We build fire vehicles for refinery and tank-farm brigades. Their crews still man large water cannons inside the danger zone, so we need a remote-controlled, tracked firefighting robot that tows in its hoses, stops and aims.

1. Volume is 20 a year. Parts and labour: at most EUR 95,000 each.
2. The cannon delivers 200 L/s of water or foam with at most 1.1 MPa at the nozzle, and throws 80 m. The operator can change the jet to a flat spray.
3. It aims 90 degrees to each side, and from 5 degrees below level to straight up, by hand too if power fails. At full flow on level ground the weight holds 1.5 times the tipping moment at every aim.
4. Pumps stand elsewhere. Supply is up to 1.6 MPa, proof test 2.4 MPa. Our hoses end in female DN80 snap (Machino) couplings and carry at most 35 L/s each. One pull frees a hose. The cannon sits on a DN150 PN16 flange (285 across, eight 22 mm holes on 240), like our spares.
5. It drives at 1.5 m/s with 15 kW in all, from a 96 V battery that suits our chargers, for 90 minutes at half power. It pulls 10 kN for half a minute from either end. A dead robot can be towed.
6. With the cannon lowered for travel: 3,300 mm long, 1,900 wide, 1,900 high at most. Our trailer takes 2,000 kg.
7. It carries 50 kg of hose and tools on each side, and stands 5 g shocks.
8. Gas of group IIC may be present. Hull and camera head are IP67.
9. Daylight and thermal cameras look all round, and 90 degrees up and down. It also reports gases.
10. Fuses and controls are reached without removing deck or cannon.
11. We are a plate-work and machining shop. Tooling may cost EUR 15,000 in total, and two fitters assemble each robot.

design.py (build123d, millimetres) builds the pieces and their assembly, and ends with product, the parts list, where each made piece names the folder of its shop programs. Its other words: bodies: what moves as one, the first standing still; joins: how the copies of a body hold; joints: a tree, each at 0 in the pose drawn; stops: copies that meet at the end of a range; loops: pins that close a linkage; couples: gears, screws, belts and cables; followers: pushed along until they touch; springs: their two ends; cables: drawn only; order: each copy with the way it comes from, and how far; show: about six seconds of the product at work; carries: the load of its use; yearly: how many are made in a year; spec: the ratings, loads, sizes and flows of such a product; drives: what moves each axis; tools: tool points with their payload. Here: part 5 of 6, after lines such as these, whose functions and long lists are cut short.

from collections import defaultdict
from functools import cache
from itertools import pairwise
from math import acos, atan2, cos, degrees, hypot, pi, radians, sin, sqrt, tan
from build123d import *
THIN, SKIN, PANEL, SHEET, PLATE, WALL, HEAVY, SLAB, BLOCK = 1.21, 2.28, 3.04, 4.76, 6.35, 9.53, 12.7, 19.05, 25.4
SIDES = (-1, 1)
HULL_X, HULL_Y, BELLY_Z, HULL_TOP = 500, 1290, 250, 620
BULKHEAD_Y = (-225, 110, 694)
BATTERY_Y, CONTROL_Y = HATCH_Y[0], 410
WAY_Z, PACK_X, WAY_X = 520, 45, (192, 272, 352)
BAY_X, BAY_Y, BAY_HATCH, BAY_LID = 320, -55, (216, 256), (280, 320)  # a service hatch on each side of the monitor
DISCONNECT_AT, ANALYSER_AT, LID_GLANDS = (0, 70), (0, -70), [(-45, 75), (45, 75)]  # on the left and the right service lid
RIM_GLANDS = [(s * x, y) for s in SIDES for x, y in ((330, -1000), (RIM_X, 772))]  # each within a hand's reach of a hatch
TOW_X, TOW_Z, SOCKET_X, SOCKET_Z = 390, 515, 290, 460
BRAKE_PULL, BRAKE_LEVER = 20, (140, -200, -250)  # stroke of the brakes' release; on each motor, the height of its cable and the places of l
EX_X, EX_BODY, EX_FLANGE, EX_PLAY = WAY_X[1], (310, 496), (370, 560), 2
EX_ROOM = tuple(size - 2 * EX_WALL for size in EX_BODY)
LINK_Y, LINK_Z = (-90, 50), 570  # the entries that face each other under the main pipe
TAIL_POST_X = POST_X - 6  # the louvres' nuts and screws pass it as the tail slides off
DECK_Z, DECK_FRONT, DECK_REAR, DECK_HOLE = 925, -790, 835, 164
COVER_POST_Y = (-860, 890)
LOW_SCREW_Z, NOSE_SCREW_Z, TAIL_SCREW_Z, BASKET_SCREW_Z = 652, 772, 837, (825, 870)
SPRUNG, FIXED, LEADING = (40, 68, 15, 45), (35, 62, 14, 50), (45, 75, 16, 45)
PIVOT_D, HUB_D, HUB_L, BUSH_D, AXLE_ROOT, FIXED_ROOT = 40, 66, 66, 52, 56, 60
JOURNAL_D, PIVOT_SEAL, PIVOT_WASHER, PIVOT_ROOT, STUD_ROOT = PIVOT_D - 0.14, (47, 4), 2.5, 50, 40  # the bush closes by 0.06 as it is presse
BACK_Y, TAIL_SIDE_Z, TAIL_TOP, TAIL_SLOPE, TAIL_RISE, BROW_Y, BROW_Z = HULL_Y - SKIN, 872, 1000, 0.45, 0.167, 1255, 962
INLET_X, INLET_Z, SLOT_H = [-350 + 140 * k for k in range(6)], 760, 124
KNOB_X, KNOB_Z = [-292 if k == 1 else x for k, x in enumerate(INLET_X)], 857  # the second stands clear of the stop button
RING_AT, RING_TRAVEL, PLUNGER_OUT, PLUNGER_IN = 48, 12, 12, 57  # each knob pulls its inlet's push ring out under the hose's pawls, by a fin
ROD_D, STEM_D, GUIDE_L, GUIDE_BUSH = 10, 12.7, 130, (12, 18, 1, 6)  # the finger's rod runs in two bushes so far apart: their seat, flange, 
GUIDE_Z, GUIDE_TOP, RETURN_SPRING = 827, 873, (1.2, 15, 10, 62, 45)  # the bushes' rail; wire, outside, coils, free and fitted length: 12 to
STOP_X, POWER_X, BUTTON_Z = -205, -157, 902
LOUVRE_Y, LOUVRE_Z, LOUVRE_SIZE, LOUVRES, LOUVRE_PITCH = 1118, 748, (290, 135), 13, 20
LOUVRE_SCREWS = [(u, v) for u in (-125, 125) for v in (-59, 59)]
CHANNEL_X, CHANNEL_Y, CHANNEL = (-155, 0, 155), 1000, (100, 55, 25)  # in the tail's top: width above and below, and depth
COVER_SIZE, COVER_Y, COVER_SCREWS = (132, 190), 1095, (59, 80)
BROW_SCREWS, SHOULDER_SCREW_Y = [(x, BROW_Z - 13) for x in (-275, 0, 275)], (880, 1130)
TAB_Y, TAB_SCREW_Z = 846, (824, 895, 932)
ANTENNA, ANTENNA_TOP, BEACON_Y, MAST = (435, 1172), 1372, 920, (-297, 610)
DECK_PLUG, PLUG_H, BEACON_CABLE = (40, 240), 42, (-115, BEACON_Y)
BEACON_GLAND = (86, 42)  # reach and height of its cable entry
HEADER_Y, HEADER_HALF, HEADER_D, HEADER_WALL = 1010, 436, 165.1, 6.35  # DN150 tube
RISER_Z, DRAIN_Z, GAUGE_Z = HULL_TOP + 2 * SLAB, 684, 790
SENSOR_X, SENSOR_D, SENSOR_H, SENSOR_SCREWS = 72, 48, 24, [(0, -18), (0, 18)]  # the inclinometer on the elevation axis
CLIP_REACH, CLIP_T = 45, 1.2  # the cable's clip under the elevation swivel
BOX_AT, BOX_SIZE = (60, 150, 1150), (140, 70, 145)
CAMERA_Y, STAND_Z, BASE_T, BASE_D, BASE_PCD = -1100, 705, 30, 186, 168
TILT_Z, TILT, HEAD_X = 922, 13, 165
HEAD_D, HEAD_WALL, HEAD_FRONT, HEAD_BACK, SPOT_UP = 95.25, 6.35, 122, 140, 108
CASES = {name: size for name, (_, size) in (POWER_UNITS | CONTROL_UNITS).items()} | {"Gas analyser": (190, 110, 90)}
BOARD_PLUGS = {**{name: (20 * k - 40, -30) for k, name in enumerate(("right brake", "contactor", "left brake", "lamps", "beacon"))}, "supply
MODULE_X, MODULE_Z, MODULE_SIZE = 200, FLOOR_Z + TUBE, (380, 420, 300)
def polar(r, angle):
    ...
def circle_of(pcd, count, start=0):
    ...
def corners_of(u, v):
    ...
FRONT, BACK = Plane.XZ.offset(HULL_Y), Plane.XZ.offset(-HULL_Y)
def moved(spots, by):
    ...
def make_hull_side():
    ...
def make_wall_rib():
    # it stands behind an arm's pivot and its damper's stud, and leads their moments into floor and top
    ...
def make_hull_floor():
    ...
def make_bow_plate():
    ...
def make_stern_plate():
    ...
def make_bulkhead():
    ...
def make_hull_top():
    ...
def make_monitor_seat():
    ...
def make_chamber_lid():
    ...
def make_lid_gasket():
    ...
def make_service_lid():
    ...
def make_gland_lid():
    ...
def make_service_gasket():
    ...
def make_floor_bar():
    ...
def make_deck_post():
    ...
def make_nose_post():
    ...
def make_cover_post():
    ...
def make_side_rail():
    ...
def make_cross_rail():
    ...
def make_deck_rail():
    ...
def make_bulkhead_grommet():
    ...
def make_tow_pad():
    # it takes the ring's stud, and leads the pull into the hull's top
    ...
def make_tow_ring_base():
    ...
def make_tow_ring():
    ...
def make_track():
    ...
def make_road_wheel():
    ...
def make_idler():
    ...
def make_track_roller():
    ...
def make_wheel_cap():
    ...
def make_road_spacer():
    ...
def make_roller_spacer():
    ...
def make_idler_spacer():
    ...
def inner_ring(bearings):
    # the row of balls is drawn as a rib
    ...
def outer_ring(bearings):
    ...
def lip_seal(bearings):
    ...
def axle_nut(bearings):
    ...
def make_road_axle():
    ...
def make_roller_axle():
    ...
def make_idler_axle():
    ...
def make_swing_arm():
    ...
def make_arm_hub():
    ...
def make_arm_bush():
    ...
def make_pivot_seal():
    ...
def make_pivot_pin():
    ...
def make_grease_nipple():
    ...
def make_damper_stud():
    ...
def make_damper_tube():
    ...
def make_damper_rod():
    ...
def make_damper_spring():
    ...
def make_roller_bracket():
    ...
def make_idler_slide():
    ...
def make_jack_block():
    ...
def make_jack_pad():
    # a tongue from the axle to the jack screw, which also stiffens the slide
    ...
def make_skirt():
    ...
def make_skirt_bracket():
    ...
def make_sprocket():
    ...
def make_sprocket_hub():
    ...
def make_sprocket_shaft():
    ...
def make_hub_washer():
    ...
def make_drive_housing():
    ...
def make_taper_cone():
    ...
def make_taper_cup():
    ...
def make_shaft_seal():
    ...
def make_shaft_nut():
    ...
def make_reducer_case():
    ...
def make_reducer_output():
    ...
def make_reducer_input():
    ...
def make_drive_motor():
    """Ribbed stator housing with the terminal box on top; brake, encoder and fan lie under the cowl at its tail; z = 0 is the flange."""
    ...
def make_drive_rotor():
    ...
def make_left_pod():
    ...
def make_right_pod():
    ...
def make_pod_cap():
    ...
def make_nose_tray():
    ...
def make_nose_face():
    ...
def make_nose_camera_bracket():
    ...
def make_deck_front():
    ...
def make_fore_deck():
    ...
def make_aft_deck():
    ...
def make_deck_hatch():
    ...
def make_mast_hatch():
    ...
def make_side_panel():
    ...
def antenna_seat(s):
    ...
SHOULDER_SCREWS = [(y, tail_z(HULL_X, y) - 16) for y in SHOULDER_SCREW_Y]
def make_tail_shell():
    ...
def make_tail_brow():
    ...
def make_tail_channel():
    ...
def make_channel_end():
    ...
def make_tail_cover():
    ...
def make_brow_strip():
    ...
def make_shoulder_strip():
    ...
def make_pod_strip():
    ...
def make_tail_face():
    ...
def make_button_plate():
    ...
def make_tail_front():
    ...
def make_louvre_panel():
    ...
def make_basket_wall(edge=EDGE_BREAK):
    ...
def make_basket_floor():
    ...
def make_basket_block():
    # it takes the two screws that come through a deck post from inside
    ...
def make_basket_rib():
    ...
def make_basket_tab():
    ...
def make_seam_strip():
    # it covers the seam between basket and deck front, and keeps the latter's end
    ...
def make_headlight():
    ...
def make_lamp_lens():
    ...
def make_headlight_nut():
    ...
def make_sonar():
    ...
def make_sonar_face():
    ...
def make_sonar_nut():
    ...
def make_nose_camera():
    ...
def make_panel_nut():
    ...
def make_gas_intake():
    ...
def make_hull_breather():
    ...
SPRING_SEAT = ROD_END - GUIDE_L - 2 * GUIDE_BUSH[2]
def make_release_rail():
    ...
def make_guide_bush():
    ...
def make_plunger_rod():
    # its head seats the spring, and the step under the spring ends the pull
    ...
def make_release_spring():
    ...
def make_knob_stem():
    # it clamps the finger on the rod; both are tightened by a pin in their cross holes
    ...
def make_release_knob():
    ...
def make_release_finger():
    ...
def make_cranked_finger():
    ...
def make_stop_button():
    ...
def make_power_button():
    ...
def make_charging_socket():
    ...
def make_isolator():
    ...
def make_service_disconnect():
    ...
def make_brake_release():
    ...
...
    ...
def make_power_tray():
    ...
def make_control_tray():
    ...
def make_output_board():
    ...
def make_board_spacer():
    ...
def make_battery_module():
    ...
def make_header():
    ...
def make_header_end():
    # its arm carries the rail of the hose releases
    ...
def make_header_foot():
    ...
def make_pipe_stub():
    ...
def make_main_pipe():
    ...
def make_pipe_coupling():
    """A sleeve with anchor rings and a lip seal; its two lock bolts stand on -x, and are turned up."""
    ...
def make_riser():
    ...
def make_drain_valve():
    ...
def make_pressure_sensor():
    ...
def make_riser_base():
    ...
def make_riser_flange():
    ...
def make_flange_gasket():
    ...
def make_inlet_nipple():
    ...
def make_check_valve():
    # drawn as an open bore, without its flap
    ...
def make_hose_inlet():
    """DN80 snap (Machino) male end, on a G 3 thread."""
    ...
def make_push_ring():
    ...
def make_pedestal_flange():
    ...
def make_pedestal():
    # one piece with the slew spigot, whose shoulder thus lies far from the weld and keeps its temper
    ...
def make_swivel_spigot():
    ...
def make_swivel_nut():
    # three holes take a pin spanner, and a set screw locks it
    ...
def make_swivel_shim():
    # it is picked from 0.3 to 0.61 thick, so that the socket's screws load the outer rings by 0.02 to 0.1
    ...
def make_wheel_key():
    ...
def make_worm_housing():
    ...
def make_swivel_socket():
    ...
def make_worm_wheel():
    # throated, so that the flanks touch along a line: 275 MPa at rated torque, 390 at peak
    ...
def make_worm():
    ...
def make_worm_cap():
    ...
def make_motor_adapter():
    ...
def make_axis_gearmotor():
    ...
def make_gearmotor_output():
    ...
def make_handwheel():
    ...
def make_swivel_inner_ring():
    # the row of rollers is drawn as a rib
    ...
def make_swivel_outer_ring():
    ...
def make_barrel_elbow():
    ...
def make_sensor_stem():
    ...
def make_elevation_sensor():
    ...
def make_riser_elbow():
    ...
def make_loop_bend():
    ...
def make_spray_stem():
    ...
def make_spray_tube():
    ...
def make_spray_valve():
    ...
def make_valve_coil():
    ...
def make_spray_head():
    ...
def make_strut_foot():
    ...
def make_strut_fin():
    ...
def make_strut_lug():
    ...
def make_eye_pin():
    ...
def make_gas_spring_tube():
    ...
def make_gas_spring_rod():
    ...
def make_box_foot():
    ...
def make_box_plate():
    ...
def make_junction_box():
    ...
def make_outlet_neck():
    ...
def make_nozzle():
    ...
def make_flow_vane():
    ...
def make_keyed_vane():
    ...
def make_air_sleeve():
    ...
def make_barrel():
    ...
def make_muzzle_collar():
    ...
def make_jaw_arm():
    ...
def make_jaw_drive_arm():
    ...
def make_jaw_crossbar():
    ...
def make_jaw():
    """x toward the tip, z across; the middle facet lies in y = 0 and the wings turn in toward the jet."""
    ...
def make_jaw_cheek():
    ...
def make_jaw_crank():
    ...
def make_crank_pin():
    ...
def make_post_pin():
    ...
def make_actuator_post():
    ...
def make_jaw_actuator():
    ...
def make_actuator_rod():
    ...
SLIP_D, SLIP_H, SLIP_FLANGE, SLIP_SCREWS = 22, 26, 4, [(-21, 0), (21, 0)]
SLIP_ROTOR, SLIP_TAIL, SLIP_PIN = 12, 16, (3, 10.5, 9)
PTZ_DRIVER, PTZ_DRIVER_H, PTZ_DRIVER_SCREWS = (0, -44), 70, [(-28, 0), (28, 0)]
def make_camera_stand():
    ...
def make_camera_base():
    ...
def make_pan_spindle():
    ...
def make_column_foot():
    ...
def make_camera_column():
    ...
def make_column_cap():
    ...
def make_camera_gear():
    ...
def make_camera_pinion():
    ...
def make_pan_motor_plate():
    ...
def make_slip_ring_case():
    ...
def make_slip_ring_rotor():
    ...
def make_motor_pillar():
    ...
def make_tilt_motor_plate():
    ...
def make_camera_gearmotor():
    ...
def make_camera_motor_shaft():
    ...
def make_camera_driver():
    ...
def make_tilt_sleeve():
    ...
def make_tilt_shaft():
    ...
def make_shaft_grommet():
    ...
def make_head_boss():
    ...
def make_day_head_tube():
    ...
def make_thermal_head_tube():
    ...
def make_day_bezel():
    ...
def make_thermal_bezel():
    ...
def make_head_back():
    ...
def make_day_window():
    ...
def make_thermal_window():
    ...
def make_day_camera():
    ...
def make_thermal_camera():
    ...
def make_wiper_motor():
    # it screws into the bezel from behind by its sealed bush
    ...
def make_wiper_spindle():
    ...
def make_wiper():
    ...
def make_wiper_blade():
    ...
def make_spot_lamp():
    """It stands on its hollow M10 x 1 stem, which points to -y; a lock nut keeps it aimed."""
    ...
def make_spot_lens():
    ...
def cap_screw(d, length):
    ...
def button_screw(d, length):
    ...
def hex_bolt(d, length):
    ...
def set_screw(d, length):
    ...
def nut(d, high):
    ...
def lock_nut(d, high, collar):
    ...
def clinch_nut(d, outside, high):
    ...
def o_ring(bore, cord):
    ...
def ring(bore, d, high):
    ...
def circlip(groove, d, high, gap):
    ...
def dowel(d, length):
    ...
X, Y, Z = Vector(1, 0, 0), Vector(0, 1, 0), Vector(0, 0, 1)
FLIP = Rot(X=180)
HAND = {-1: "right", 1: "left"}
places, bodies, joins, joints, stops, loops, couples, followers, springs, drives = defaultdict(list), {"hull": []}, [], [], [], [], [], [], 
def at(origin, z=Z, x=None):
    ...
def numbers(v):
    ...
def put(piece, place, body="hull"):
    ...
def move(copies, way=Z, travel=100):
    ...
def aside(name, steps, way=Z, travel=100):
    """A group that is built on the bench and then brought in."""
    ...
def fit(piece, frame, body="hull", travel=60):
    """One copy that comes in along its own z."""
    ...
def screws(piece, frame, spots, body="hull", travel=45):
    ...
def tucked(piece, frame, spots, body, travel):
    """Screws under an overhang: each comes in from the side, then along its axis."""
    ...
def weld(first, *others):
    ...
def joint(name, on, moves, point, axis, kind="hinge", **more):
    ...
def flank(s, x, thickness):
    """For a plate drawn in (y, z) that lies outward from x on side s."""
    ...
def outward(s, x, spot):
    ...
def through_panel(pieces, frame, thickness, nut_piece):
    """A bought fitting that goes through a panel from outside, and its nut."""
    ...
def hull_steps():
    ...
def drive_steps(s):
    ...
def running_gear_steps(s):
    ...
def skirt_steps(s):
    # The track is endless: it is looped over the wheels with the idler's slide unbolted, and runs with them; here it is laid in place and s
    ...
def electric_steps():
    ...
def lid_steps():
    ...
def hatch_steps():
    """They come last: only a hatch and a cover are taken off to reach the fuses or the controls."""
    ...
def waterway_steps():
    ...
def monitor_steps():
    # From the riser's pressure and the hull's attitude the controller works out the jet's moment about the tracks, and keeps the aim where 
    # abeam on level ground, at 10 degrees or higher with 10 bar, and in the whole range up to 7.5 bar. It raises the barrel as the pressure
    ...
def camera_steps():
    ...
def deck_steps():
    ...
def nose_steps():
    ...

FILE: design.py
def tail_steps():
    back = lambda x, z, depth=0: at((x, HULL_Y - depth, z), Y, -X)
    shell, face, front = put("Tail shell", Pos()), put("Tail face", BACK.location), put("Tail front", Plane.XZ.offset(-DECK_REAR - SKIN))
    slope = Vector(0, BROW_Y - BACK_Y, TAIL_TOP - BROW_Z)
    brow, plate = put("Tail brow", at((0, BACK_Y, BROW_Z), slope.cross(X), -X)), put("Button plate", BACK.offset(SKIN))
    weld(shell, face, front, brow)
    weld(face, brow, plate)
    channels = [put("Tail channel", Pos(x, 0, TAIL_TOP)) for x in CHANNEL_X]
    ends = [put("Channel end", at((x, CHANNEL_Y, TAIL_TOP), -Y, X)) for x in CHANNEL_X]
    for channel, end in zip(channels, ends):
        weld(channel, shell, brow, end)
    cover, cover_screws = Pos(0, COVER_Y, TAIL_TOP), corners_of(*COVER_SCREWS)
    bench = [move(face), move(plate, -Y), move(shell, -Y), move(brow, Y + Z), move(front, -Y), move(channels), move(ends),
             move(put("Brow strip", BACK.offset(SKIN)), -Y, 30), move([put("Button screw M6x10", back(*spot)) for spot in BROW_SCREWS], Y, 15),
             fit("Tail cover", cover), screws("Button screw M5x12", cover * Pos(Z=THIN), cover_screws, travel=15), screws("Lock nut M5", cover * Pos(Z=-SKIN) * FLIP, cover_screws, travel=12)]
    releases, knobs = [], []
    for k, (x, inlet) in enumerate(zip(KNOB_X, INLET_X), 1):
        knob, body, ring = back(x, KNOB_Z), f"hose release {k}", f"push ring {k}"
        finger, rod = put("Release finger" if x == inlet else "Cranked finger", back(inlet, INLET_Z), body), put("Plunger rod", knob, body)
        seats = [knob * Pos(Z=SPRING_SEAT - length) for length in (RETURN_SPRING[-1], 0)]
        spring = put("Release spring", seats[0], body)
        releases += [move(finger, Z, 100), *aside(f"release rod {k}", [move(rod), move(spring, Y, 200)], -Y, GUIDE_L + 10), fit("Knob stem", knob, body, 20)]
        knobs.append(put("Release knob", knob * Pos(Z=PLUNGER_OUT), body))
        springs.append({"copy": spring, "from": [body, numbers(seats[0].position)], "to": ["hull", numbers(seats[1].position)]})
        joint(body, "hull", body, knob.position, Y, "slide", range=[0, RING_TRAVEL], holds_by="hand")
        joint(ring, "hull", ring, (inlet, HULL_Y, INLET_Z), Y, "slide", range=[0, RING_TRAVEL])
        followers.append({"joint": ring, "between": [f"Push ring-{k}", finger], "pushed": True})
    for piece, x in (("Stop button", STOP_X), ("Power button", POWER_X)):
        bench += through_panel([(piece, Pos())], back(x, BUTTON_Z, SKIN), SKIN, "Panel nut")
    for s in SIDES:
        vent = outward(s, HULL_X, (LOUVRE_Y, LOUVRE_Z))
        bench += [move(put("Shoulder strip", flank(s, HULL_X - SKIN - PLATE, PLATE)), -s * X, 10), move([put("Button screw M6x10", outward(s, HULL_X, spot)) for spot in SHOULDER_SCREWS], s * X, 15)]
        spots = moved(LOUVRE_SCREWS, (LOUVRE_Y, LOUVRE_Z)) + [(TAB_Y, z) for z in TAB_SCREW_Z]
        bench.append(move([put("Clinch nut M5", outward(s, HULL_X - SKIN, spot) * FLIP) for spot in spots], -s * X, 10))
        joins.extend([clinch, shell, "press"] for clinch in bench[-1]["put"])
        bench += [fit("Louvre panel", vent), screws("Button screw M5x8", vent * Pos(Z=THIN), LOUVRE_SCREWS, travel=15)]
        bench += through_panel([("Antenna", Pos())], antenna_seat(s).location, SKIN, "Thin nut M20")
    beacon = Pos(0, BEACON_Y, TAIL_TOP)
    bench += [move([*(put(piece, beacon) for piece in ("Beacon body", "Beacon lens", "Beacon crown")), put("Beacon horn", beacon * at((0, 0, 72), -Y))]),
              *tucked("Button screw M5x16", beacon * Pos(Z=6), circle_of(116, 4, 45), "hull", 16.5), screws("Lock nut M5", beacon * Pos(Z=-SKIN) * FLIP, circle_of(116, 4, 45), travel=12)]
    bench.append(move(put("Cable grommet", Pos(*BEACON_CABLE, TAIL_TOP - 6.5)), Z, 12))
    joins.append([*bench[-1]["put"], shell, "press"])
    # The hose releases are finished on the header, in full view; the tail slides over their stems, and the knobs go on last
    return [*releases, *aside("tail", bench, Y, 620), move(knobs, Y, 20), move([put("Button screw M6x12", back(s * TAIL_POST_X, z)) for s in SIDES for z in (LOW_SCREW_Z, TAIL_SCREW_Z)], Y, 15),
            *(move([put("Button screw M6x12", outward(s, HULL_X, (COVER_POST_Y[1], LOW_SCREW_Z))), *(put("Button screw M5x8", outward(s, HULL_X + SKIN, (TAB_Y, z))) for z in TAB_SCREW_Z)], s * X, 15) for s in SIDES)]


# All screws go in with thread locker, which also seals those that pass the hull's wall. The flanges of the drive housings, the two boxes and the camera base, the rims of
# fittings that pass a wall, and all G threads are set in sealant; gears, bushes and O-rings are greased. These compounds are not listed
order = hull_steps() + electric_steps() + drive_steps(-1) + drive_steps(1) + lid_steps() + waterway_steps() + monitor_steps() + deck_steps() + nose_steps() + tail_steps() + camera_steps()
for hand in SIDES:
    order += running_gear_steps(hand) + skirt_steps(hand)
order += hatch_steps()


# ---------------------------------------------------------------- cables: loops round the monitor

cables = []


def cable(d, *way, r=None, finish="black rubber"):
    """A cable along corners, which are rounded by r; a name among them is the body that carries those that follow."""
    body, corners = "hull", []
    for item in way:
        body, corners = (item, corners) if isinstance(item, str) else (body, [*corners, (body, Vector(item))])
    runs = [b - a for (_, a), (_, b) in pairwise(corners)]
    room = [run.length / (1 + (0 < k < len(runs) - 1)) for k, run in enumerate(runs)]
    stations = [(*corners[0], runs[0])]
    for k, (body, corner) in enumerate(corners[1:-1]):
        back = min((r or 4 * d) * tan(radians(runs[k].get_angle(runs[k + 1])) / 2), *room[k:k + 2])
        stations += [(body, corner + run.normalized() * side * back, run) for side, run in zip(SIDES, runs[k:k + 2])]
    stations.append((*corners[-1], runs[-1]))
    kept = [stations[0], *(b for a, b in pairwise(stations) if (b[1] - a[1]).length > 1)]
    cables.append({"d": d, "finish": finish, "through": [[body, numbers(point), numbers(run.normalized())] for body, point, run in kept]})


def on(piece, point, number=1):
    return (places[piece][number - 1] * Pos(point)).position


def rise(point, z):
    """From a plug straight up to z."""
    return [Vector(point), Vector(*tuple(point)[:2], z)]


def drop(point, z):
    return rise(point, z)[::-1]


def socket(unit, along=0, number=1):
    _, width, high = CASES[unit]
    return on(unit, (along, width / 2 - 17, high), number)


def header(name):
    return on("Output board", (*BOARD_PLUGS[name], 1.6))


def jumper(d, start, end, z, **look):
    cable(d, *rise(start, z), *drop(end, z), **look)


def in_lane(u, z, lane):
    """Lanes 1 to 6 lie round lane 0 in a cable way."""
    return moved([polar(13 * (lane > 0), 60 * lane)], (u, z))[0]


def bulkheads(x, lane, *numbers_of_walls):
    """Through the cable ways at x, from one bulkhead to another: toward the nose, but from the last one toward the stern."""
    (x, z), way = in_lane(x, WAY_Z, lane), 1 if numbers_of_walls[-1] == 2 else -1
    return [(x, BULKHEAD_Y[k] + PLATE / 2 + 50 * side * way, z) for k, side in zip((numbers_of_walls[0], numbers_of_walls[-1]), SIDES)]


def leave(start, x, lane, *walls, lead=30):
    """From a socket up, and out of its box through the entry and the bulkheads' ways at x."""
    _, (x, y, z) = bulkheads(x, lane, *walls)
    return [*rise(start, z), (x, CONTROL_Y + (EX_ROOM[1] / 2 - lead) * (1 if y > CONTROL_Y else -1), z), (x, y, z)]


def link(d, start, end, entry, lane, **look):
    """From a socket in the power box to one in the control box."""
    y, z = in_lane(CONTROL_Y + LINK_Y[entry], LINK_Z, lane)
    cable(d, *rise(start, z), *((s * (EX_X - EX_ROOM[0] / 2 + 10 + 3 * d), y, z) for s in SIDES[::-1]), *drop(end, z), **look)


def gland(spot, lane, z):
    """Up through a gland in the hull's top; lanes 1 to 3 share one."""
    return rise((*moved([polar(4.2 * (lane > 0), 120 * lane)], spot)[0], WAY_Z + 55), z)


def plugged(piece, point, way, number=1, lead=40):
    """The last straight, which ends on a point of the piece."""
    return [on(piece, Vector(point) + way * lead, number), on(piece, point, number)]


POWER, EARTH, FREE = {"finish": "orange rubber"}, {"finish": "#7fae2a rubber"}, 200
ROOF_Z, OVER_Z, RIGHT_GLANDS, LEFT_GLANDS = 882, 590, RIM_GLANDS[:2], RIM_GLANDS[2:]
(INNER_WAY, MIDDLE_WAY, OUTER_WAY), SPARE_GLANDS = WAY_X, moved(LID_GLANDS, (-BAY_X, BAY_Y))
pole = lambda number, x: on("Battery module", (x, 192, MODULE_SIZE[2] - 18), number)
from_pole = lambda p, x: [p, p + 35 * Y, (x, BULKHEAD_Y[0] - 22, WAY_Z), (x, BULKHEAD_Y[0] + 40, WAY_Z)]
driver = lambda s, along: socket("Servo driver", along, (s + 3) // 2)
stud = lambda s: on("Cap screw M6x16", (0, 0, 6), (s + 3) // 2)

# 96 V, 175 A, 350 A peak, on 50 mm2. The pack floats: neither pole meets the hull, and an insulation monitor drops the contactor at the first fault to it.
# The two modules are in series through the service disconnect, whose 315 A fuse guards the cables to the stern; pulled, it leaves two halves under 60 V.
# The fuse block feeds the converter and the insulation monitor through 15 A and takes the charger through 50 A. The charging socket is dead until the charger's
# pilot closes the charge contactor, which also locks the drives.
for number, (s, lane) in enumerate(zip(SIDES, (3, 6)), 1):
    post, y = on("Service disconnect", (s * 10, 0, -60)), HULL_Y - 43 + s * 8
    cable(14, *from_pole(pole(number, s * 100), s * MIDDLE_WAY), *[(-160, -90, 495)] * (s < 0), *drop(post, 495), **POWER)
    cable(14, *from_pole(pole(number, -s * 100), s * PACK_X), (s * PACK_X, y - 16, WAY_Z), (-170, y, SOCKET_Z), (25 - SOCKET_X, y, SOCKET_Z), **POWER)
    cable(14, *leave(socket("Main fuse", -26) if s > 0 else socket("Minus bar", -26), INNER_WAY, lane, 2), (100 + s * 13, 900, OVER_Z), *drop((-SOCKET_X, y, SOCKET_Z + 25), OVER_Z), **POWER)
jumper(14, socket("Main fuse", 26), socket("Contactor", -17), 480, **POWER)
for d, start, along, z in ((14, socket("Main fuse", 10), 24, 465), (10, socket("Charge contactor", -28), 10, 470), (8, socket("Converter", 25), -10, 485), (5, socket("Insulation monitor", 12), -24, 445)):
    jumper(d, start, socket("Fuse block", along), z, **POWER)
for d, along, end, z in ((10, 0, socket("Charge contactor", -10), 455), (8, -10, socket("Converter", 12), 475), (5, 28, socket("Insulation monitor", -12), 440)):
    jumper(d, socket("Minus bar", along), end, z)
cable(20, *leave(socket("Charge contactor", 20), OUTER_WAY, 0, 2), (OUTER_WAY, 930, OVER_Z), *drop((SOCKET_X, HULL_Y - 45, SOCKET_Z + 25), OVER_Z), **POWER)  # two cores of 16 mm2, earth and pilot
for start, s, z in ((socket("Insulation monitor", 4), 1, 430), (socket("Converter", 32), 1, 440), (driver(1, 8), 1, 460), (driver(-1, 8), -1, 470)):  # the cases and the monitor's reference, to the hull through tray and box
    jumper(6, start, stud(s), z, **EARTH)
jumper(14, socket("Contactor", 17), driver(1, 27), 490, **POWER)
jumper(14, socket("Minus bar", 14), driver(1, -27), 490)
link(14, socket("Contactor", 3), driver(-1, 26), 1, 1, **POWER)
link(14, socket("Minus bar", -12), driver(-1, -27), 1, 3)
link(5, driver(1, 17), socket("Controller", 30), 1, 5)  # CAN, enable, and 24 V for its fan
jumper(5, driver(-1, 17), socket("Controller", -30), 465)
for start, along, lane in ((socket("Charge contactor", 5), 25, 1), (socket("Insulation monitor", -4), 20, 2)):  # auxiliary contact; 24 V and CAN
    link(5, start, socket("Controller", along), 0, lane)
for number, s in enumerate(SIDES, 1):
    box = on("Drive motor", (0, 100, -100), number) - 45 * Y
    cable(27, *rise(driver(s, 0), WAY_Z), bulkheads(s * MIDDLE_WAY, 0, 2)[1], box + 120 * -Y, box, **POWER)  # three phases and earth, 25 mm2
    for d, x, lane, start, shift in ((7, s * INNER_WAY, 2, driver(s, -17), (-28, -10)), (6, -INNER_WAY, 4 + (s > 0), header(f"{HAND[s]} brake"), (28, -12)),
                                     (5, -INNER_WAY, 4.5 + 1.5 * s, socket("Branch breaker", s * 18), (28, 10))):  # encoder and thermistor; brake; fan
        cable(d, *leave(start, x, lane, 2, lead=22), *(box + Vector(shift[0], y, shift[1]) for y in (-120, 0)))
    cable(5, *leave(socket("Battery manager", s * 15), -INNER_WAY, 3 + s, 1, lead=22), *bulkheads(s * PACK_X, 5, 0), (*in_lane(s * PACK_X, 0, 5)[:1], BATTERY_Y + MODULE_SIZE[1] / 2, WAY_Z - 11))  # cell voltages and temperatures
    anchor = on("Drive motor", (0, BRAKE_LEVER[0], BRAKE_LEVER[2]), number)
    cable(5, *plugged("Brake release", (-s * 5, 0, -62), -Z, lead=110)[::-1], (-s * 25, anchor.Y, anchor.Z - 90), (-s * 25, anchor.Y, anchor.Z), anchor, r=60)  # Bowden cable and its wire
    cable(2, anchor + s * 5 * X, on("Drive motor", (0, *BRAKE_LEVER[:2]), number), finish="stainless steel")
# The fans of motors and drivers blow their heat, 1.7 kW at rated load, against the hull's steel and the boxes' walls, which take that of a whole charge with a rise of about 30 K.

# 24 V, 30 A from the isolating converter, which the power button starts, through the branch breaker: 20 A for the monitor, 6 A for the output board, 6 A for the controller and 2 A for each motor's fan.
# It cuts a shorted branch before the rail falls, and the controller limits each of its own outputs to 3 A. The output board switches both brakes (1 A each), the coils of contactor and relay (0.6 A),
# the headlights (1.7 A) and the beacon (0.4 A). The stop button lies in the feed of the brakes and of both coils: it drops the contactor and the monitor's relay, and lets the brakes' springs close.
link(9, socket("Converter", -5), socket("Branch breaker", -10), 0, 6)
link(5, socket("Contactor", -6), header("contactor"), 1, 2)
for d, start, end, z in ((7, socket("Branch breaker", 10), header("supply"), 480), (6, socket("Branch breaker", 4), socket("Controller", -20), 460), (9, socket("Branch breaker", -3), socket("Monitor relay", -11), 470),
                         (5, socket("Controller", -10), header("link"), 475), (5, header("contactor"), socket("Monitor relay"), 460),
                         (5, socket("Controller", -25), socket("Battery manager"), 430), (5, socket("Controller", -35), socket("Radio"), 470)):  # the last two: 24 V and CAN or Ethernet
    jumper(d, start, end, z)
cable(6, *leave(header("stop"), -OUTER_WAY, 1, 2, lead=22), *gland(RIGHT_GLANDS[1], 1, ROOF_Z), (-300, HEADER_Y + 90, ROOF_Z + 8), *plugged("Stop button", (0, 0, -45), -Z))
cable(6, *leave(socket("Converter", 5), INNER_WAY, 5, 2, lead=22), *gland(LEFT_GLANDS[1], 1, ROOF_Z), (-60, HEADER_Y + 90, ROOF_Z + 8), *plugged("Power button", (0, 0, -45), -Z))
cable(6, *leave(header("beacon"), -OUTER_WAY, 3, 2, lead=22), *gland(RIGHT_GLANDS[1], 3, ROOF_Z), *rise((*BEACON_CABLE, ROOF_Z), TAIL_TOP + BEACON_GLAND[1]), on("Beacon body", (-BEACON_GLAND[0], 0, BEACON_GLAND[1])))
for number, (s, glands) in enumerate(zip(SIDES, (RIGHT_GLANDS, LEFT_GLANDS)), 1):
    cable(5, *leave(socket("Radio", 25 + s * 8), -OUTER_WAY, 3.5 + 1.5 * s, 2, lead=18), *gland(glands[1], 2, ROOF_Z - 5), *plugged("Antenna", (0, 0, -16), -Z, number, 25))

# Between hull and deck: the mast's cameras, the gas analyser and the pressure sensor, each from the controller; the analyser's sample tube
to_lid = lambda start, lane, spot, place, z: [*leave(start, -MIDDLE_WAY, lane, 1, lead=22), *gland(spot, place, z)]
cable(7, *to_lid(socket("Controller", -15), 3, SPARE_GLANDS[0], 1, ROOF_Z - 30), *drop(on("Camera mast", (0, 0, 60)), ROOF_Z - 30))

cable(5, *to_lid(socket("Controller", 15), 2, SPARE_GLANDS[0], 2, 760), *drop(socket("Gas analyser", -15), 760))
cable(5, *to_lid(socket("Controller", 6), 4, SPARE_GLANDS[0], 3, GAUGE_Z), (-120, -270, GAUGE_Z), *plugged("Pressure sensor", (0, 0, 95), Z))
cable(6, *rise(socket("Gas analyser", 25), 750), (-240, -300, 750), (-200, -700, 668), (-200, -1150, 668), *plugged("Gas intake", (0, 0, -16), -Z), finish="white plastic")

# Nose: headlights from the output board; sonars and driving camera from the controller
for number, (s, glands, way) in enumerate(zip(SIDES, (RIGHT_GLANDS, LEFT_GLANDS), (OUTER_WAY, INNER_WAY)), 1):
    leads = [(header("lamps"), plugged("Headlight", (0, 0, -55), -Z, number)), (socket("Controller", s * 12), plugged("Sonar", (0, 0, -45), -Z, number))]
    for lane, (start, end) in enumerate(leads + [(socket("Controller", -5), [(-250, -1215, 668), *plugged("Nose camera", (0, 0, -30), -Z)])] * (s < 0), 1):
        ways = bulkheads(s * way, 2 * lane - 1, 0)
        cable(5, *leave(start, -way, 2 * lane - 1, 1, lead=22), *ways[s < 0:], (ways[1][0], BULKHEAD_Y[0] - 75, WAY_Z + 55), *gland(glands[0], lane, 670), *end)

# Camera head, 24 V 2 A: two cables from a plug under its base up the hollow spindle to the slip ring's rotor, which stands still with them, and two from its case to the driver, which turn with the column.
# From the driver to both motors, and through the tilt shaft to the cameras, their lamps and the wiper
mast_at = lambda x, y, z: (x, CAMERA_Y + y, z)
head_plug_at = lambda x: on("Camera driver", (x, 0, PTZ_DRIVER_H))
for s, lane in zip(SIDES, (5, 6)):  # 24 V with CAN, and video
    x = s * 2.7
    cable(5, *leave(socket("Controller", x), -INNER_WAY, lane, 1, 0, lead=22), (2 * x - 180, BULKHEAD_Y[0] - 75, WAY_Z + 55), *gland((x, CAMERA_Y), 0, HULL_TOP - 16))
    cable(5, mast_at(x, 0, HULL_TOP + PLUG_H), on("Slip ring rotor", (x, 0, -SLIP_TAIL)))
    cable(5, "camera column", *rise(on("Slip ring case", (x, 0, SLIP_H)), 875), *drop(head_plug_at(x), 875))
cable(3, "camera column", *rise(head_plug_at(-12), 880), mast_at(-30, 10, 895), *plugged("Camera gearmotor", (-10, 0, -66), -Z, 1, 24))
cable(3, "camera column", *rise(head_plug_at(-18), 880), mast_at(-58, -20, 905), mast_at(-58, -20, 945), mast_at(-58, 0, 965), on("Camera gearmotor", (0, 0, -66), 2))
for number, (s, camera, tail) in enumerate(zip(SIDES, ("Day camera", "Thermal camera"), (-86, -64)), 1):
    cable(3, "camera column", *rise(head_plug_at(12 + 5 * s), 860), mast_at(s * 2, -25, 880), mast_at(s * 2, 0, 885), "camera heads", mast_at(s * 2, 0, TILT_Z), mast_at(s * (HEAD_X - 10), 0, TILT_Z),
          *plugged(camera, (-s * 10, 0, tail), -Z, lead=20), r=9.5)
    cable(3, "camera heads", on(camera, (0, 15, tail)), on("Spot lamp", (0, 15 - SPOT_UP, 0), number), on("Spot lamp", (0, -20, 0), number))
cable(2, "camera heads", *plugged("Day camera", (-12, 12, -86), -Z, lead=14)[::-1], *plugged("Wiper motor", (0, 0, -62), -Z, lead=38))

# Monitor: 24 V 20 A and CAN through a plug in the deck to the junction box, in free loops; its drivers feed the slew and elevation motors, the jaw actuator and the spray valve.
# The motors' encoders are absolute over many turns, so the angles and their limits outlast a stop and the handwheels; an inclinometer gives the barrel's elevation
box_gland = lambda s, row: [on("Junction box", (s * (BOX_SIZE[0] / 2 + reach), 40 * row, 30)) for reach in (85, 22)]
for d, shift, lane, start, row, out in ((9, -3.2, 6, socket("Monitor relay", 11), 0, 0), (6, 4.8, 1, socket("Controller", 10), -1, -25)):
    rim, deck = (moved([(shift, 0)], spot)[0] for spot in (SPARE_GLANDS[1], DECK_PLUG))
    cable(d, *to_lid(start, lane, rim, 0, ROOF_Z - 20), (-150, deck[1], ROOF_Z - 20), *rise((*deck, ROOF_Z - 20), DECK_Z - 16))
    cable(d, *rise((*deck, DECK_Z + PLUG_H), DECK_Z + 85), (deck[0] + 100, deck[1] + out, DECK_Z + 85), (255 + out, 225 + out, DECK_Z + 12),
          (235 + out, 30, DECK_Z + 12), "turret", (285 + out, 0, 1060), *box_gland(1, row), r=60 if d < 9 else 45)
motor_gland = lambda number, lead: plugged("Axis gearmotor", (-54, 0, 205), -X, number, lead)
cable(8, "turret", *box_gland(-1, -1)[::-1], (-150, 80, 1040), (-240, -10, 985), *motor_gland(1, 50), r=FREE)
cable(8, "turret", *box_gland(-1, 0)[::-1], (-185, 40, 1065), (-190, -80, 1075), *(on("Cable clip", (u, -CLIP_REACH, 4 + CLIP_T)) for u in (-90, 0, 70)), (-300, -540, 1180), *motor_gland(2, 170), r=FREE)
cable(7, "turret", *box_gland(1, 1)[::-1], (215, 20, 1060), (150, -170, 1170), (125, -300, 1320), "barrel", (120, -370, 1345), (100, -480, 1385), (240, -780, 1430), "actuator case",
      *plugged("Jaw actuator", (46, -52, 140), X, lead=70), r=FREE)
cable(5, "turret", *(p + 7 * Z for p in box_gland(1, 1)[::-1]), (200, 10, 1090), (125, -170, 1190), "barrel", *plugged("Elevation sensor", (-42, 0, SENSOR_H / 2), -X, lead=50), r=FREE)
cable(6, "turret", *box_gland(-1, 1)[::-1], (-90, 60, 1300), (9, 0, 1310), *plugged("Valve coil", (84, 0, -12), -Z, lead=70), r=FREE)

if __name__ == "__main__":
    assembly = Compound(children=[
        places["Hull floor"][0] * make_hull_floor(),  # Hull floor-1
        places["Bow plate"][0] * make_bow_plate(),  # Bow plate-1
        places["Stern plate"][0] * make_stern_plate(),  # Stern plate-1
        *[place * make_hull_side() for place in places["Hull side"]],  # Hull side
        *[place * make_wall_rib() for place in places["Wall rib"]],  # Wall rib
        *[place * make_bulkhead() for place in places["Bulkhead"]],  # Bulkhead
        *[place * make_floor_bar() for place in places["Floor bar"]],  # Floor bar
        places["Hull top"][0] * make_hull_top(),  # Hull top-1
        places["Monitor seat"][0] * make_monitor_seat(),  # Monitor seat-1
        places["Camera stand"][0] * make_camera_stand(),  # Camera stand-1
        *[place * make_tow_pad() for place in places["Tow pad"]],  # Tow pad
        *[place * make_cross_rail() for place in places["Cross rail"]],  # Cross rail
        *[place * make_deck_rail() for place in places["Deck rail"]],  # Deck rail
        *[place * make_deck_post() for place in places["Deck post"]],  # Deck post
        *[place * make_nose_post() for place in places["Nose post"]],  # Nose post
        *[place * make_cover_post() for place in places["Cover post"]],  # Cover post
        *[place * make_side_rail() for place in places["Side rail"]],  # Side rail
        *[place * make_pivot_pin() for place in places["Pivot pin"]],  # Pivot pin
        *[place * make_damper_stud() for place in places["Damper stud"]],  # Damper stud
        *[place * make_jack_block() for place in places["Jack block"]],  # Jack block
        *[place * make_roller_bracket() for place in places["Roller bracket"]],  # Roller bracket
        *[place * make_roller_axle() for place in places["Roller axle"]],  # Roller axle
        *[place * make_idler_axle() for place in places["Idler axle"]],  # Idler axle
        *[place * make_bulkhead_grommet() for place in places["Bulkhead grommet"]],  # Bulkhead grommet
        *[place * make_tow_ring_base() for place in places["Tow ring base"]],  # Tow ring base
        *[place * make_tow_ring() for place in places["Tow ring"]],  # Tow ring
        places["Isolator"][0] * make_isolator(),  # Isolator-1
        *[place * make_socket_nut() for place in places["Socket nut"]],  # Socket nut
        places["Charging socket"][0] * make_charging_socket(),  # Charging socket-1
        *[place * make_battery_module() for place in places["Battery module"]],  # Battery module
        places["Control tray"][0] * make_control_tray(),  # Control tray-1
        places["Power tray"][0] * make_power_tray(),  # Power tray-1
        places["Control box"][0] * make_control_box(),  # Control box-1
        places["Power box"][0] * make_power_box(),  # Power box-1
        *[place * make_box_cover() for place in places["Box cover"]],  # Box cover
        *[place * make_line_bushing() for place in places["Line bushing"]],  # Line bushing
        places["Insulation monitor"][0] * make_insulation_monitor(),  # Insulation monitor-1
        places["Service disconnect"][0] * make_service_disconnect(),  # Service disconnect-1
        places["Brake release"][0] * make_brake_release(),  # Brake release-1
        places["Brake handle"][0] * make_brake_handle(),  # Brake handle-1
        *[place * make_servo_driver() for place in places["Servo driver"]],  # Servo driver
        places["Contactor"][0] * make_contactor(),  # Contactor-1
        places["Main fuse"][0] * make_main_fuse(),  # Main fuse-1
        places["Fuse block"][0] * make_fuse_block(),  # Fuse block-1
        places["Charge contactor"][0] * make_charge_contactor(),  # Charge contactor-1
        places["Minus bar"][0] * make_minus_bar(),  # Minus bar-1
        places["Branch breaker"][0] * make_branch_breaker(),  # Branch breaker-1
        places["Monitor relay"][0] * make_monitor_relay(),  # Monitor relay-1
        places["Converter"][0] * make_converter(),  # Converter-1
        places["Battery manager"][0] * make_battery_manager(),  # Battery manager-1
        places["Controller"][0] * make_controller(),  # Controller-1
        places["Radio"][0] * make_radio(),  # Radio-1
        places["Gas analyser"][0] * make_gas_analyser(),  # Gas analyser-1
        *[place * make_board_spacer() for place in places["Board spacer"]],  # Board spacer
        places["Output board"][0] * make_output_board(),  # Output board-1
        *[place * make_cable_gland() for place in places["Cable gland"]],  # Cable gland
        *[place * make_bulkhead_plug() for place in places["Bulkhead plug"]],  # Bulkhead plug
        places["Cable clip"][0] * make_cable_clip(),  # Cable clip-1
        places["Cable grommet"][0] * make_shaft_grommet(),  # Cable grommet-1
        places["Hull breather"][0] * make_hull_breather(),  # Hull breather-1
        *[place * make_reducer_case() for place in places["Reducer case"]],  # Reducer case
        *[place * make_reducer_output() for place in places["Reducer output"]],  # Reducer output
        *[place * make_reducer_input() for place in places["Reducer input"]],  # Reducer input
        *[place * make_drive_motor() for place in places["Drive motor"]],  # Drive motor
        *[place * make_drive_rotor() for place in places["Drive rotor"]],  # Drive rotor
        *[place * make_drive_housing() for place in places["Drive housing"]],  # Drive housing
        *[place * make_taper_cone() for place in places["Taper cone"]],  # Taper cone
        *[place * make_taper_cup() for place in places["Taper cup"]],  # Taper cup
        *[place * make_sprocket_shaft() for place in places["Sprocket shaft"]],  # Sprocket shaft
        *[place * make_shaft_nut() for place in places["Shaft nut"]],  # Shaft nut
        *[place * make_shaft_seal() for place in places["Shaft seal"]],  # Shaft seal
        *[place * make_sprocket_hub() for place in places["Sprocket hub"]],  # Sprocket hub
        *[place * make_hub_washer() for place in places["Hub washer"]],  # Hub washer
        *[place * make_sprocket() for place in places["Sprocket"]],  # Sprocket
        *[place * make_lid_gasket() for place in places["Lid gasket"]],  # Lid gasket
        *[place * make_chamber_lid() for place in places["Chamber lid"]],  # Chamber lid
        places["Service lid"][0] * make_service_lid(),  # Service lid-1
        places["Gland lid"][0] * make_gland_lid(),  # Gland lid-1
        *[place * make_service_gasket() for place in places["Service gasket"]],  # Service gasket
        places["Header"][0] * make_header(),  # Header-1
        places["Main pipe"][0] * make_main_pipe(),  # Main pipe-1
        *[place * make_pipe_stub() for place in places["Pipe stub"]],  # Pipe stub
        *[place * make_pipe_coupling() for place in places["Pipe coupling"]],  # Pipe coupling
        *[place * make_header_end() for place in places["Header end"]],  # Header end
        *[place * make_header_foot() for place in places["Header foot"]],  # Header foot
        *[place * make_inlet_nipple() for place in places["Inlet nipple"]],  # Inlet nipple
        places["Riser base"][0] * make_riser_base(),  # Riser base-1
        places["Riser"][0] * make_riser(),  # Riser-1
        places["Riser flange"][0] * make_riser_flange(),  # Riser flange-1
        places["Drain valve"][0] * make_drain_valve(),  # Drain valve-1
        places["Pressure sensor"][0] * make_pressure_sensor(),  # Pressure sensor-1
        places["Release rail"][0] * make_release_rail(),  # Release rail-1
        *[place * make_guide_bush() for place in places["Guide bush"]],  # Guide bush
        *[place * make_check_valve() for place in places["Check valve"]],  # Check valve
        *[place * make_hose_inlet() for place in places["Hose inlet"]],  # Hose inlet
        *[place * make_push_ring() for place in places["Push ring"]],  # Push ring
        places["Pedestal flange"][0] * make_pedestal_flange(),  # Pedestal flange-1
        places["Pedestal"][0] * make_pedestal(),  # Pedestal-1
        places["Swivel spigot"][0] * make_swivel_spigot(),  # Swivel spigot-1
        *[place * make_swivel_nut() for place in places["Swivel nut"]],  # Swivel nut
        *[place * make_swivel_shim() for place in places["Swivel shim"]],  # Swivel shim
        places["Flange gasket"][0] * make_flange_gasket(),  # Flange gasket-1
        *[place * make_worm_housing() for place in places["Worm housing"]],  # Worm housing
        *[place * make_swivel_inner_ring() for place in places["Swivel bearing inner ring"]],  # Swivel bearing inner ring
        *[place * make_swivel_outer_ring() for place in places["Swivel bearing outer ring"]],  # Swivel bearing outer ring
        *[place * make_wheel_key() for place in places["Wheel key"]],  # Wheel key
        *[place * make_worm_wheel() for place in places["Worm wheel"]],  # Worm wheel
        *[place * make_worm() for place in places["Worm"]],  # Worm
        *[place * make_axis_gearmotor() for place in places["Axis gearmotor"]],  # Axis gearmotor
        *[place * make_gearmotor_output() for place in places["Gearmotor output"]],  # Gearmotor output
        *[place * make_worm_cap() for place in places["Worm cap"]],  # Worm cap
        *[place * make_handwheel() for place in places["Handwheel"]],  # Handwheel
        *[place * make_motor_adapter() for place in places["Motor adapter"]],  # Motor adapter
        *[place * make_swivel_socket() for place in places["Swivel socket"]],  # Swivel socket
        places["Riser elbow"][0] * make_riser_elbow(),  # Riser elbow-1
        places["Spray stem"][0] * make_spray_stem(),  # Spray stem-1
        places["Loop bend"][0] * make_loop_bend(),  # Loop bend-1
        places["Strut foot"][0] * make_strut_foot(),  # Strut foot-1
        places["Strut fin"][0] * make_strut_fin(),  # Strut fin-1
        *[place * make_eye_pin() for place in places["Eye pin"]],  # Eye pin
        places["Box foot"][0] * make_box_foot(),  # Box foot-1
        places["Box plate"][0] * make_box_plate(),  # Box plate-1
        places["Junction box"][0] * make_junction_box(),  # Junction box-1
        places["Barrel elbow"][0] * make_barrel_elbow(),  # Barrel elbow-1
        places["Sensor stem"][0] * make_sensor_stem(),  # Sensor stem-1
        places["Elevation sensor"][0] * make_elevation_sensor(),  # Elevation sensor-1
        places["Outlet neck"][0] * make_outlet_neck(),  # Outlet neck-1
        places["Strut lug"][0] * make_strut_lug(),  # Strut lug-1
        places["Keyed vane"][0] * make_keyed_vane(),  # Keyed vane-1
        places["Flow vane"][0] * make_flow_vane(),  # Flow vane-1
        places["Nozzle"][0] * make_nozzle(),  # Nozzle-1
        places["Air sleeve"][0] * make_air_sleeve(),  # Air sleeve-1
        places["Barrel"][0] * make_barrel(),  # Barrel-1
        places["Muzzle collar"][0] * make_muzzle_collar(),  # Muzzle collar-1
        places["Actuator post"][0] * make_actuator_post(),  # Actuator post-1
        places["Post pin"][0] * make_post_pin(),  # Post pin-1
        *[place * make_jaw_arm() for place in places["Jaw arm"]],  # Jaw arm
        *[place * make_jaw_drive_arm() for place in places["Jaw drive arm"]],  # Jaw drive arm
        *[place * make_jaw_crossbar() for place in places["Jaw crossbar"]],  # Jaw crossbar
        *[place * make_jaw() for place in places["Jaw"]],  # Jaw
        *[place * make_jaw_cheek() for place in places["Jaw cheek"]],  # Jaw cheek
        places["Jaw crank"][0] * make_jaw_crank(),  # Jaw crank-1
        places["Crank pin"][0] * make_crank_pin(),  # Crank pin-1
        places["Jaw actuator"][0] * make_jaw_actuator(),  # Jaw actuator-1
        places["Actuator rod"][0] * make_actuator_rod(),  # Actuator rod-1
        *[place * make_gas_spring_tube() for place in places["Gas spring tube"]],  # Gas spring tube
        *[place * make_gas_spring_rod() for place in places["Gas spring rod"]],  # Gas spring rod
        places["Spray valve"][0] * make_spray_valve(),  # Spray valve-1
        places["Valve coil"][0] * make_valve_coil(),  # Valve coil-1
        places["Spray tube"][0] * make_spray_tube(),  # Spray tube-1
        places["Spray head"][0] * make_spray_head(),  # Spray head-1
        places["Aft deck"][0] * make_aft_deck(),  # Aft deck-1
        places["Deck hatch"][0] * make_deck_hatch(),  # Deck hatch-1
        places["Mast hatch"][0] * make_mast_hatch(),  # Mast hatch-1
        *[place * make_seam_strip() for place in places["Seam strip"]],  # Seam strip
        *[place * make_pod_strip() for place in places["Pod strip"]],  # Pod strip
        *[place * make_side_panel() for place in places["Side panel"]],  # Side panel
        *[place * make_gland_nut() for place in places["Gland nut"]],  # Gland nut
        places["Camera mast"][0] * make_camera_mast(),  # Camera mast-1
        *[place * make_mast_lens() for place in places["Mast lens"]],  # Mast lens
        *[place * make_basket_wall() for place in places["Basket wall"]],  # Basket wall
        *[place * make_basket_floor() for place in places["Basket floor"]],  # Basket floor
        *[place * make_basket_block() for place in places["Basket block"]],  # Basket block
        *[place * make_basket_rib() for place in places["Basket rib"]],  # Basket rib
        *[place * make_basket_tab() for place in places["Basket tab"]],  # Basket tab
        places["Fore deck"][0] * make_fore_deck(),  # Fore deck-1
        places["Deck front"][0] * make_deck_front(),  # Deck front-1
        places["Nose face"][0] * make_nose_face(),  # Nose face-1
        places["Nose tray"][0] * make_nose_tray(),  # Nose tray-1
        places["Nose camera bracket"][0] * make_nose_camera_bracket(),  # Nose camera bracket-1
        places["Right pod"][0] * make_right_pod(),  # Right pod-1
        places["Left pod"][0] * make_left_pod(),  # Left pod-1
        *[place * make_pod_cap() for place in places["Pod cap"]],  # Pod cap
        *[place * make_headlight() for place in places["Headlight"]],  # Headlight
        *[place * make_lamp_lens() for place in places["Lamp lens"]],  # Lamp lens
        *[place * make_headlight_nut() for place in places["Headlight nut"]],  # Headlight nut
        *[place * make_sonar() for place in places["Sonar"]],  # Sonar
        *[place * make_sonar_face() for place in places["Sonar face"]],  # Sonar face
        *[place * make_sonar_nut() for place in places["Sonar nut"]],  # Sonar nut
        places["Nose camera"][0] * make_nose_camera(),  # Nose camera-1
        *[place * make_panel_nut() for place in places["Panel nut"]],  # Panel nut
        places["Gas intake"][0] * make_gas_intake(),  # Gas intake-1
        places["Tail shell"][0] * make_tail_shell(),  # Tail shell-1
        places["Tail face"][0] * make_tail_face(),  # Tail face-1
        places["Tail front"][0] * make_tail_front(),  # Tail front-1
        places["Tail brow"][0] * make_tail_brow(),  # Tail brow-1
        *[place * make_tail_channel() for place in places["Tail channel"]],  # Tail channel
        *[place * make_channel_end() for place in places["Channel end"]],  # Channel end
        places["Tail cover"][0] * make_tail_cover(),  # Tail cover-1
        places["Brow strip"][0] * make_brow_strip(),  # Brow strip-1
        *[place * make_shoulder_strip() for place in places["Shoulder strip"]],  # Shoulder strip
        places["Button plate"][0] * make_button_plate(),  # Button plate-1
        *[place * make_release_knob() for place in places["Release knob"]],  # Release knob
        *[place * make_plunger_rod() for place in places["Plunger rod"]],  # Plunger rod
        *[place * make_release_spring() for place in places["Release spring"]],  # Release spring
        *[place * make_knob_stem() for place in places["Knob stem"]],  # Knob stem
        *[place * make_release_finger() for place in places["Release finger"]],  # Release finger
        places["Cranked finger"][0] * make_cranked_finger(),  # Cranked finger-1
        places["Stop button"][0] * make_stop_button(),  # Stop button-1
        places["Power button"][0] * make_power_button(),  # Power button-1
        *[place * make_louvre_panel() for place in places["Louvre panel"]],  # Louvre panel
        *[place * make_antenna() for place in places["Antenna"]],  # Antenna
        places["Beacon body"][0] * make_beacon_body(),  # Beacon body-1
        places["Beacon lens"][0] * make_beacon_lens(),  # Beacon lens-1
        places["Beacon crown"][0] * make_beacon_crown(),  # Beacon crown-1
        places["Beacon horn"][0] * make_beacon_horn(),  # Beacon horn-1
        places["Camera base"][0] * make_camera_base(),  # Camera base-1
        places["Pan spindle"][0] * make_pan_spindle(),  # Pan spindle-1
        places["Column foot"][0] * make_column_foot(),  # Column foot-1
        *[place * make_camera_gear() for place in places["Camera gear"]],  # Camera gear
        *[place * make_motor_pillar() for place in places["Motor pillar"]],  # Motor pillar
        places["Pan motor plate"][0] * make_pan_motor_plate(),  # Pan motor plate-1
        *[place * make_camera_gearmotor() for place in places["Camera gearmotor"]],  # Camera gearmotor
        *[place * make_camera_motor_shaft() for place in places["Camera motor shaft"]],  # Camera motor shaft
        *[place * make_camera_pinion() for place in places["Camera pinion"]],  # Camera pinion
        places["Slip ring case"][0] * make_slip_ring_case(),  # Slip ring case-1
        places["Slip ring rotor"][0] * make_slip_ring_rotor(),  # Slip ring rotor-1
        places["Camera driver"][0] * make_camera_driver(),  # Camera driver-1
        places["Camera column"][0] * make_camera_column(),  # Camera column-1
        *[place * make_tilt_sleeve() for place in places["Tilt sleeve"]],  # Tilt sleeve
        places["Tilt shaft"][0] * make_tilt_shaft(),  # Tilt shaft-1
        places["Shaft grommet"][0] * make_shaft_grommet(),  # Shaft grommet-1
        places["Column cap"][0] * make_column_cap(),  # Column cap-1
        places["Tilt motor plate"][0] * make_tilt_motor_plate(),  # Tilt motor plate-1
        places["Day head tube"][0] * make_day_head_tube(),  # Day head tube-1
        *[place * make_head_boss() for place in places["Head boss"]],  # Head boss
        places["Day bezel"][0] * make_day_bezel(),  # Day bezel-1
        places["Day window"][0] * make_day_window(),  # Day window-1
        places["Day camera"][0] * make_day_camera(),  # Day camera-1
        places["Wiper"][0] * make_wiper(),  # Wiper-1
        places["Wiper blade"][0] * make_wiper_blade(),  # Wiper blade-1
        places["Wiper motor"][0] * make_wiper_motor(),  # Wiper motor-1
        places["Wiper spindle"][0] * make_wiper_spindle(),  # Wiper spindle-1
        *[place * make_spot_lamp() for place in places["Spot lamp"]],  # Spot lamp
        *[place * make_spot_lens() for place in places["Spot lens"]],  # Spot lens
        *[place * make_head_back() for place in places["Head back"]],  # Head back
        places["Thermal head tube"][0] * make_thermal_head_tube(),  # Thermal head tube-1
        places["Thermal bezel"][0] * make_thermal_bezel(),  # Thermal bezel-1
        places["Thermal window"][0] * make_thermal_window(),  # Thermal window-1
        places["Thermal camera"][0] * make_thermal_camera(),  # Thermal camera-1
        *[place * make_swing_arm() for place in places["Swing arm"]],  # Swing arm
        *[place * make_arm_hub() for place in places["Arm hub"]],  # Arm hub
        *[place * make_road_axle() for place in places["Road axle"]],  # Road axle
        *[place * make_arm_bush() for place in places["Arm bush"]],  # Arm bush
        *[place * make_pivot_seal() for place in places["Pivot seal"]],  # Pivot seal
        *[place * ring(PIVOT_D, 50, PIVOT_WASHER) for place in places["Pivot washer"]],  # Pivot washer
        *[place * make_grease_nipple() for place in places["Grease nipple"]],  # Grease nipple
        *[place * make_damper_tube() for place in places["Damper tube"]],  # Damper tube
        *[place * make_damper_rod() for place in places["Damper rod"]],  # Damper rod
        *[place * make_damper_spring() for place in places["Damper spring"]],  # Damper spring
        *[place * make_road_wheel() for place in places["Road wheel"]],  # Road wheel
        *[place * make_road_spacer() for place in places["Road spacer"]],  # Road spacer
        *[place * axle_nut(SPRUNG) for place in places["Road nut"]],  # Road nut
        *[place * lip_seal(SPRUNG) for place in places["Road seal"]],  # Road seal
        *[place * make_wheel_cap() for place in places["Wheel cap"]],  # Wheel cap
        *[place * make_idler_slide() for place in places["Idler slide"]],  # Idler slide
        *[place * make_jack_pad() for place in places["Jack pad"]],  # Jack pad
        *[place * make_idler() for place in places["Idler"]],  # Idler
        *[place * inner_ring(LEADING) for place in places["Idler bearing inner ring"]],  # Idler bearing inner ring
        *[place * outer_ring(LEADING) for place in places["Idler bearing outer ring"]],  # Idler bearing outer ring
        *[place * make_idler_spacer() for place in places["Idler spacer"]],  # Idler spacer
        *[place * axle_nut(LEADING) for place in places["Idler nut"]],  # Idler nut
        *[place * lip_seal(LEADING) for place in places["Idler seal"]],  # Idler seal
        *[place * inner_ring(FIXED) for place in places["Roller bearing inner ring"]],  # Roller bearing inner ring
        *[place * outer_ring(FIXED) for place in places["Roller bearing outer ring"]],  # Roller bearing outer ring
        *[place * make_roller_spacer() for place in places["Roller spacer"]],  # Roller spacer
        *[place * axle_nut(FIXED) for place in places["Roller nut"]],  # Roller nut
        *[place * lip_seal(FIXED) for place in places["Roller seal"]],  # Roller seal
        *[place * make_track_roller() for place in places["Track roller"]],  # Track roller
        *[place * make_track() for place in places["Track"]],  # Track
        *[place * make_skirt_bracket() for place in places["Skirt bracket"]],  # Skirt bracket
        *[place * make_skirt() for place in places["Skirt"]],  # Skirt
        *[place * cap_screw(6, 12) for place in places["Cap screw M6x12"]],  # Cap screw M6x12
        *[place * cap_screw(5, 8) for place in places["Cap screw M5x8"]],  # Cap screw M5x8
        *[place * ring(6.4, 12, 1.6) for place in places["Washer M6"]],  # Washer M6
        *[place * cap_screw(6, 16) for place in places["Cap screw M6x16"]],  # Cap screw M6x16
        *[place * cap_screw(10, 35) for place in places["Cap screw M10x35"]],  # Cap screw M10x35
        *[place * lock_nut(6, 5.2, 7) for place in places["Lock nut M6"]],  # Lock nut M6
        *[place * cap_screw(3, 8) for place in places["Cap screw M3x8"]],  # Cap screw M3x8
        *[place * cap_screw(10, 40) for place in places["Cap screw M10x40"]],  # Cap screw M10x40
        *[place * cap_screw(12, 35) for place in places["Cap screw M12x35"]],  # Cap screw M12x35
        *[place * hex_bolt(16, 35) for place in places["Hex bolt M16x35"]],  # Hex bolt M16x35
        *[place * cap_screw(12, 45) for place in places["Cap screw M12x45"]],  # Cap screw M12x45
        *[place * ring(10.5, 20, 2) for place in places["Washer M10"]],  # Washer M10
        *[place * cap_screw(8, 20) for place in places["Cap screw M8x20"]],  # Cap screw M8x20
        *[place * cap_screw(10, 20) for place in places["Cap screw M10x20"]],  # Cap screw M10x20
        *[place * ring(21, 37, 3) for place in places["Washer M20"]],  # Washer M20
        places["Cap screw M10x12"][0] * cap_screw(10, 12),  # Cap screw M10x12-1
        *[place * hex_bolt(20, 80) for place in places["Hex bolt M20x80"]],  # Hex bolt M20x80
        *[place * nut(20, 18) for place in places["Nut M20"]],  # Nut M20
        *[place * o_ring(119, 4) for place in places["Swivel seal"]],  # Swivel seal
        *[place * ring(20, 27, 12) for place in places["Worm bearing inner ring"]],  # Worm bearing inner ring
        *[place * ring(27.04, 42, 12) for place in places["Worm bearing outer ring"]],  # Worm bearing outer ring
        *[place * cap_screw(5, 20) for place in places["Cap screw M5x20"]],  # Cap screw M5x20
        *[place * ring(6.4, 18, 1.6) for place in places["Wide washer M6"]],  # Wide washer M6
        *[place * cap_screw(5, 30) for place in places["Cap screw M5x30"]],  # Cap screw M5x30
        *[place * cap_screw(5, 16) for place in places["Cap screw M5x16"]],  # Cap screw M5x16
        *[place * cap_screw(8, 25) for place in places["Cap screw M8x25"]],  # Cap screw M8x25
        *[place * cap_screw(8, 35) for place in places["Cap screw M8x35"]],  # Cap screw M8x35
        *[place * cap_screw(8, 30) for place in places["Cap screw M8x30"]],  # Cap screw M8x30
        *[place * cap_screw(5, 12) for place in places["Cap screw M5x12"]],  # Cap screw M5x12
        places["Nozzle seal"][0] * o_ring(144.5, 3),  # Nozzle seal-1
        *[place * cap_screw(6, 25) for place in places["Cap screw M6x25"]],  # Cap screw M6x25
        *[place * button_screw(6, 16) for place in places["Button screw M6x16"]],  # Button screw M6x16
        *[place * dowel(12, 30) for place in places["Dowel 12x30"]],  # Dowel 12x30
        *[place * circlip(8, 16, 1, 6.5) for place in places["E-clip 8"]],  # E-clip 8
        *[place * set_screw(5, 6) for place in places["Set screw M5x6"]],  # Set screw M5x6
        *[place * ring(13, 24, 2.5) for place in places["Washer M12"]],  # Washer M12
        *[place * cap_screw(12, 30) for place in places["Cap screw M12x30"]],  # Cap screw M12x30
        *[place * button_screw(6, 12) for place in places["Button screw M6x12"]],  # Button screw M6x12
        *[place * button_screw(6, 10) for place in places["Button screw M6x10"]],  # Button screw M6x10
        *[place * button_screw(6, 20) for place in places["Button screw M6x20"]],  # Button screw M6x20
        *[place * cap_screw(6, 45) for place in places["Cap screw M6x45"]],  # Cap screw M6x45
        *[place * button_screw(5, 12) for place in places["Button screw M5x12"]],  # Button screw M5x12
        *[place * lock_nut(5, 4.7, 6.2) for place in places["Lock nut M5"]],  # Lock nut M5
        places["Thin nut M12"][0] * nut(12, 6),  # Thin nut M12-1
        *[place * clinch_nut(5, 8.7, 2) for place in places["Clinch nut M5"]],  # Clinch nut M5
        *[place * button_screw(5, 8) for place in places["Button screw M5x8"]],  # Button screw M5x8
        *[place * nut(20, 10) for place in places["Thin nut M20"]],  # Thin nut M20
        *[place * button_screw(5, 16) for place in places["Button screw M5x16"]],  # Button screw M5x16
        *[place * inner_ring(FIXED) for place in places["Pan bearing inner ring"]],  # Pan bearing inner ring

        *[place * outer_ring(FIXED) for place in places["Pan bearing outer ring"]],  # Pan bearing outer ring
        places["Pan seal"][0] * lip_seal(FIXED),  # Pan seal-1
        *[place * o_ring(130, 3) for place in places["Column seal"]],  # Column seal
        *[place * o_ring(21.5, 2) for place in places["Spindle seal"]],  # Spindle seal
        *[place * set_screw(5, 8) for place in places["Set screw M5x8"]],  # Set screw M5x8
        *[place * set_screw(4, 6) for place in places["Set screw M4x6"]],  # Set screw M4x6
        *[place * set_screw(4, 8) for place in places["Set screw M4x8"]],  # Set screw M4x8
        *[place * cap_screw(4, 70) for place in places["Cap screw M4x70"]],  # Cap screw M4x70
        *[place * cap_screw(4, 20) for place in places["Cap screw M4x20"]],  # Cap screw M4x20
        *[place * button_screw(4, 12) for place in places["Button screw M4x12"]],  # Button screw M4x12
        *[place * o_ring(80, 2) for place in places["Head seal"]],  # Head seal
        *[place * o_ring(16.5, 2) for place in places["Boss seal"]],  # Boss seal
        *[place * nut(10, 5) for place in places["Thin nut M10x1"]],  # Thin nut M10x1
        *[place * set_screw(6, 8) for place in places["Set screw M6x8"]],  # Set screw M6x8
        *[place * cap_screw(6, 30) for place in places["Cap screw M6x30"]],  # Cap screw M6x30
        places["Circlip 35"][0] * circlip(33, 44, 1.5, 3),  # Circlip 35-1
        *[place * circlip(37.5, 49, 1.75, 3) for place in places["Circlip 40"]],  # Circlip 40
        *[place * circlip(45.5, 58, 1.75, 3) for place in places["Circlip 48"]],  # Circlip 48
        *[place * circlip(23.9, 31, 1.2, 3) for place in places["Circlip 25"]],  # Circlip 25
        *[place * inner_ring(SPRUNG) for place in places["Wheel bearing inner ring"]],  # Wheel bearing inner ring
        *[place * outer_ring(SPRUNG) for place in places["Wheel bearing outer ring"]],  # Wheel bearing outer ring
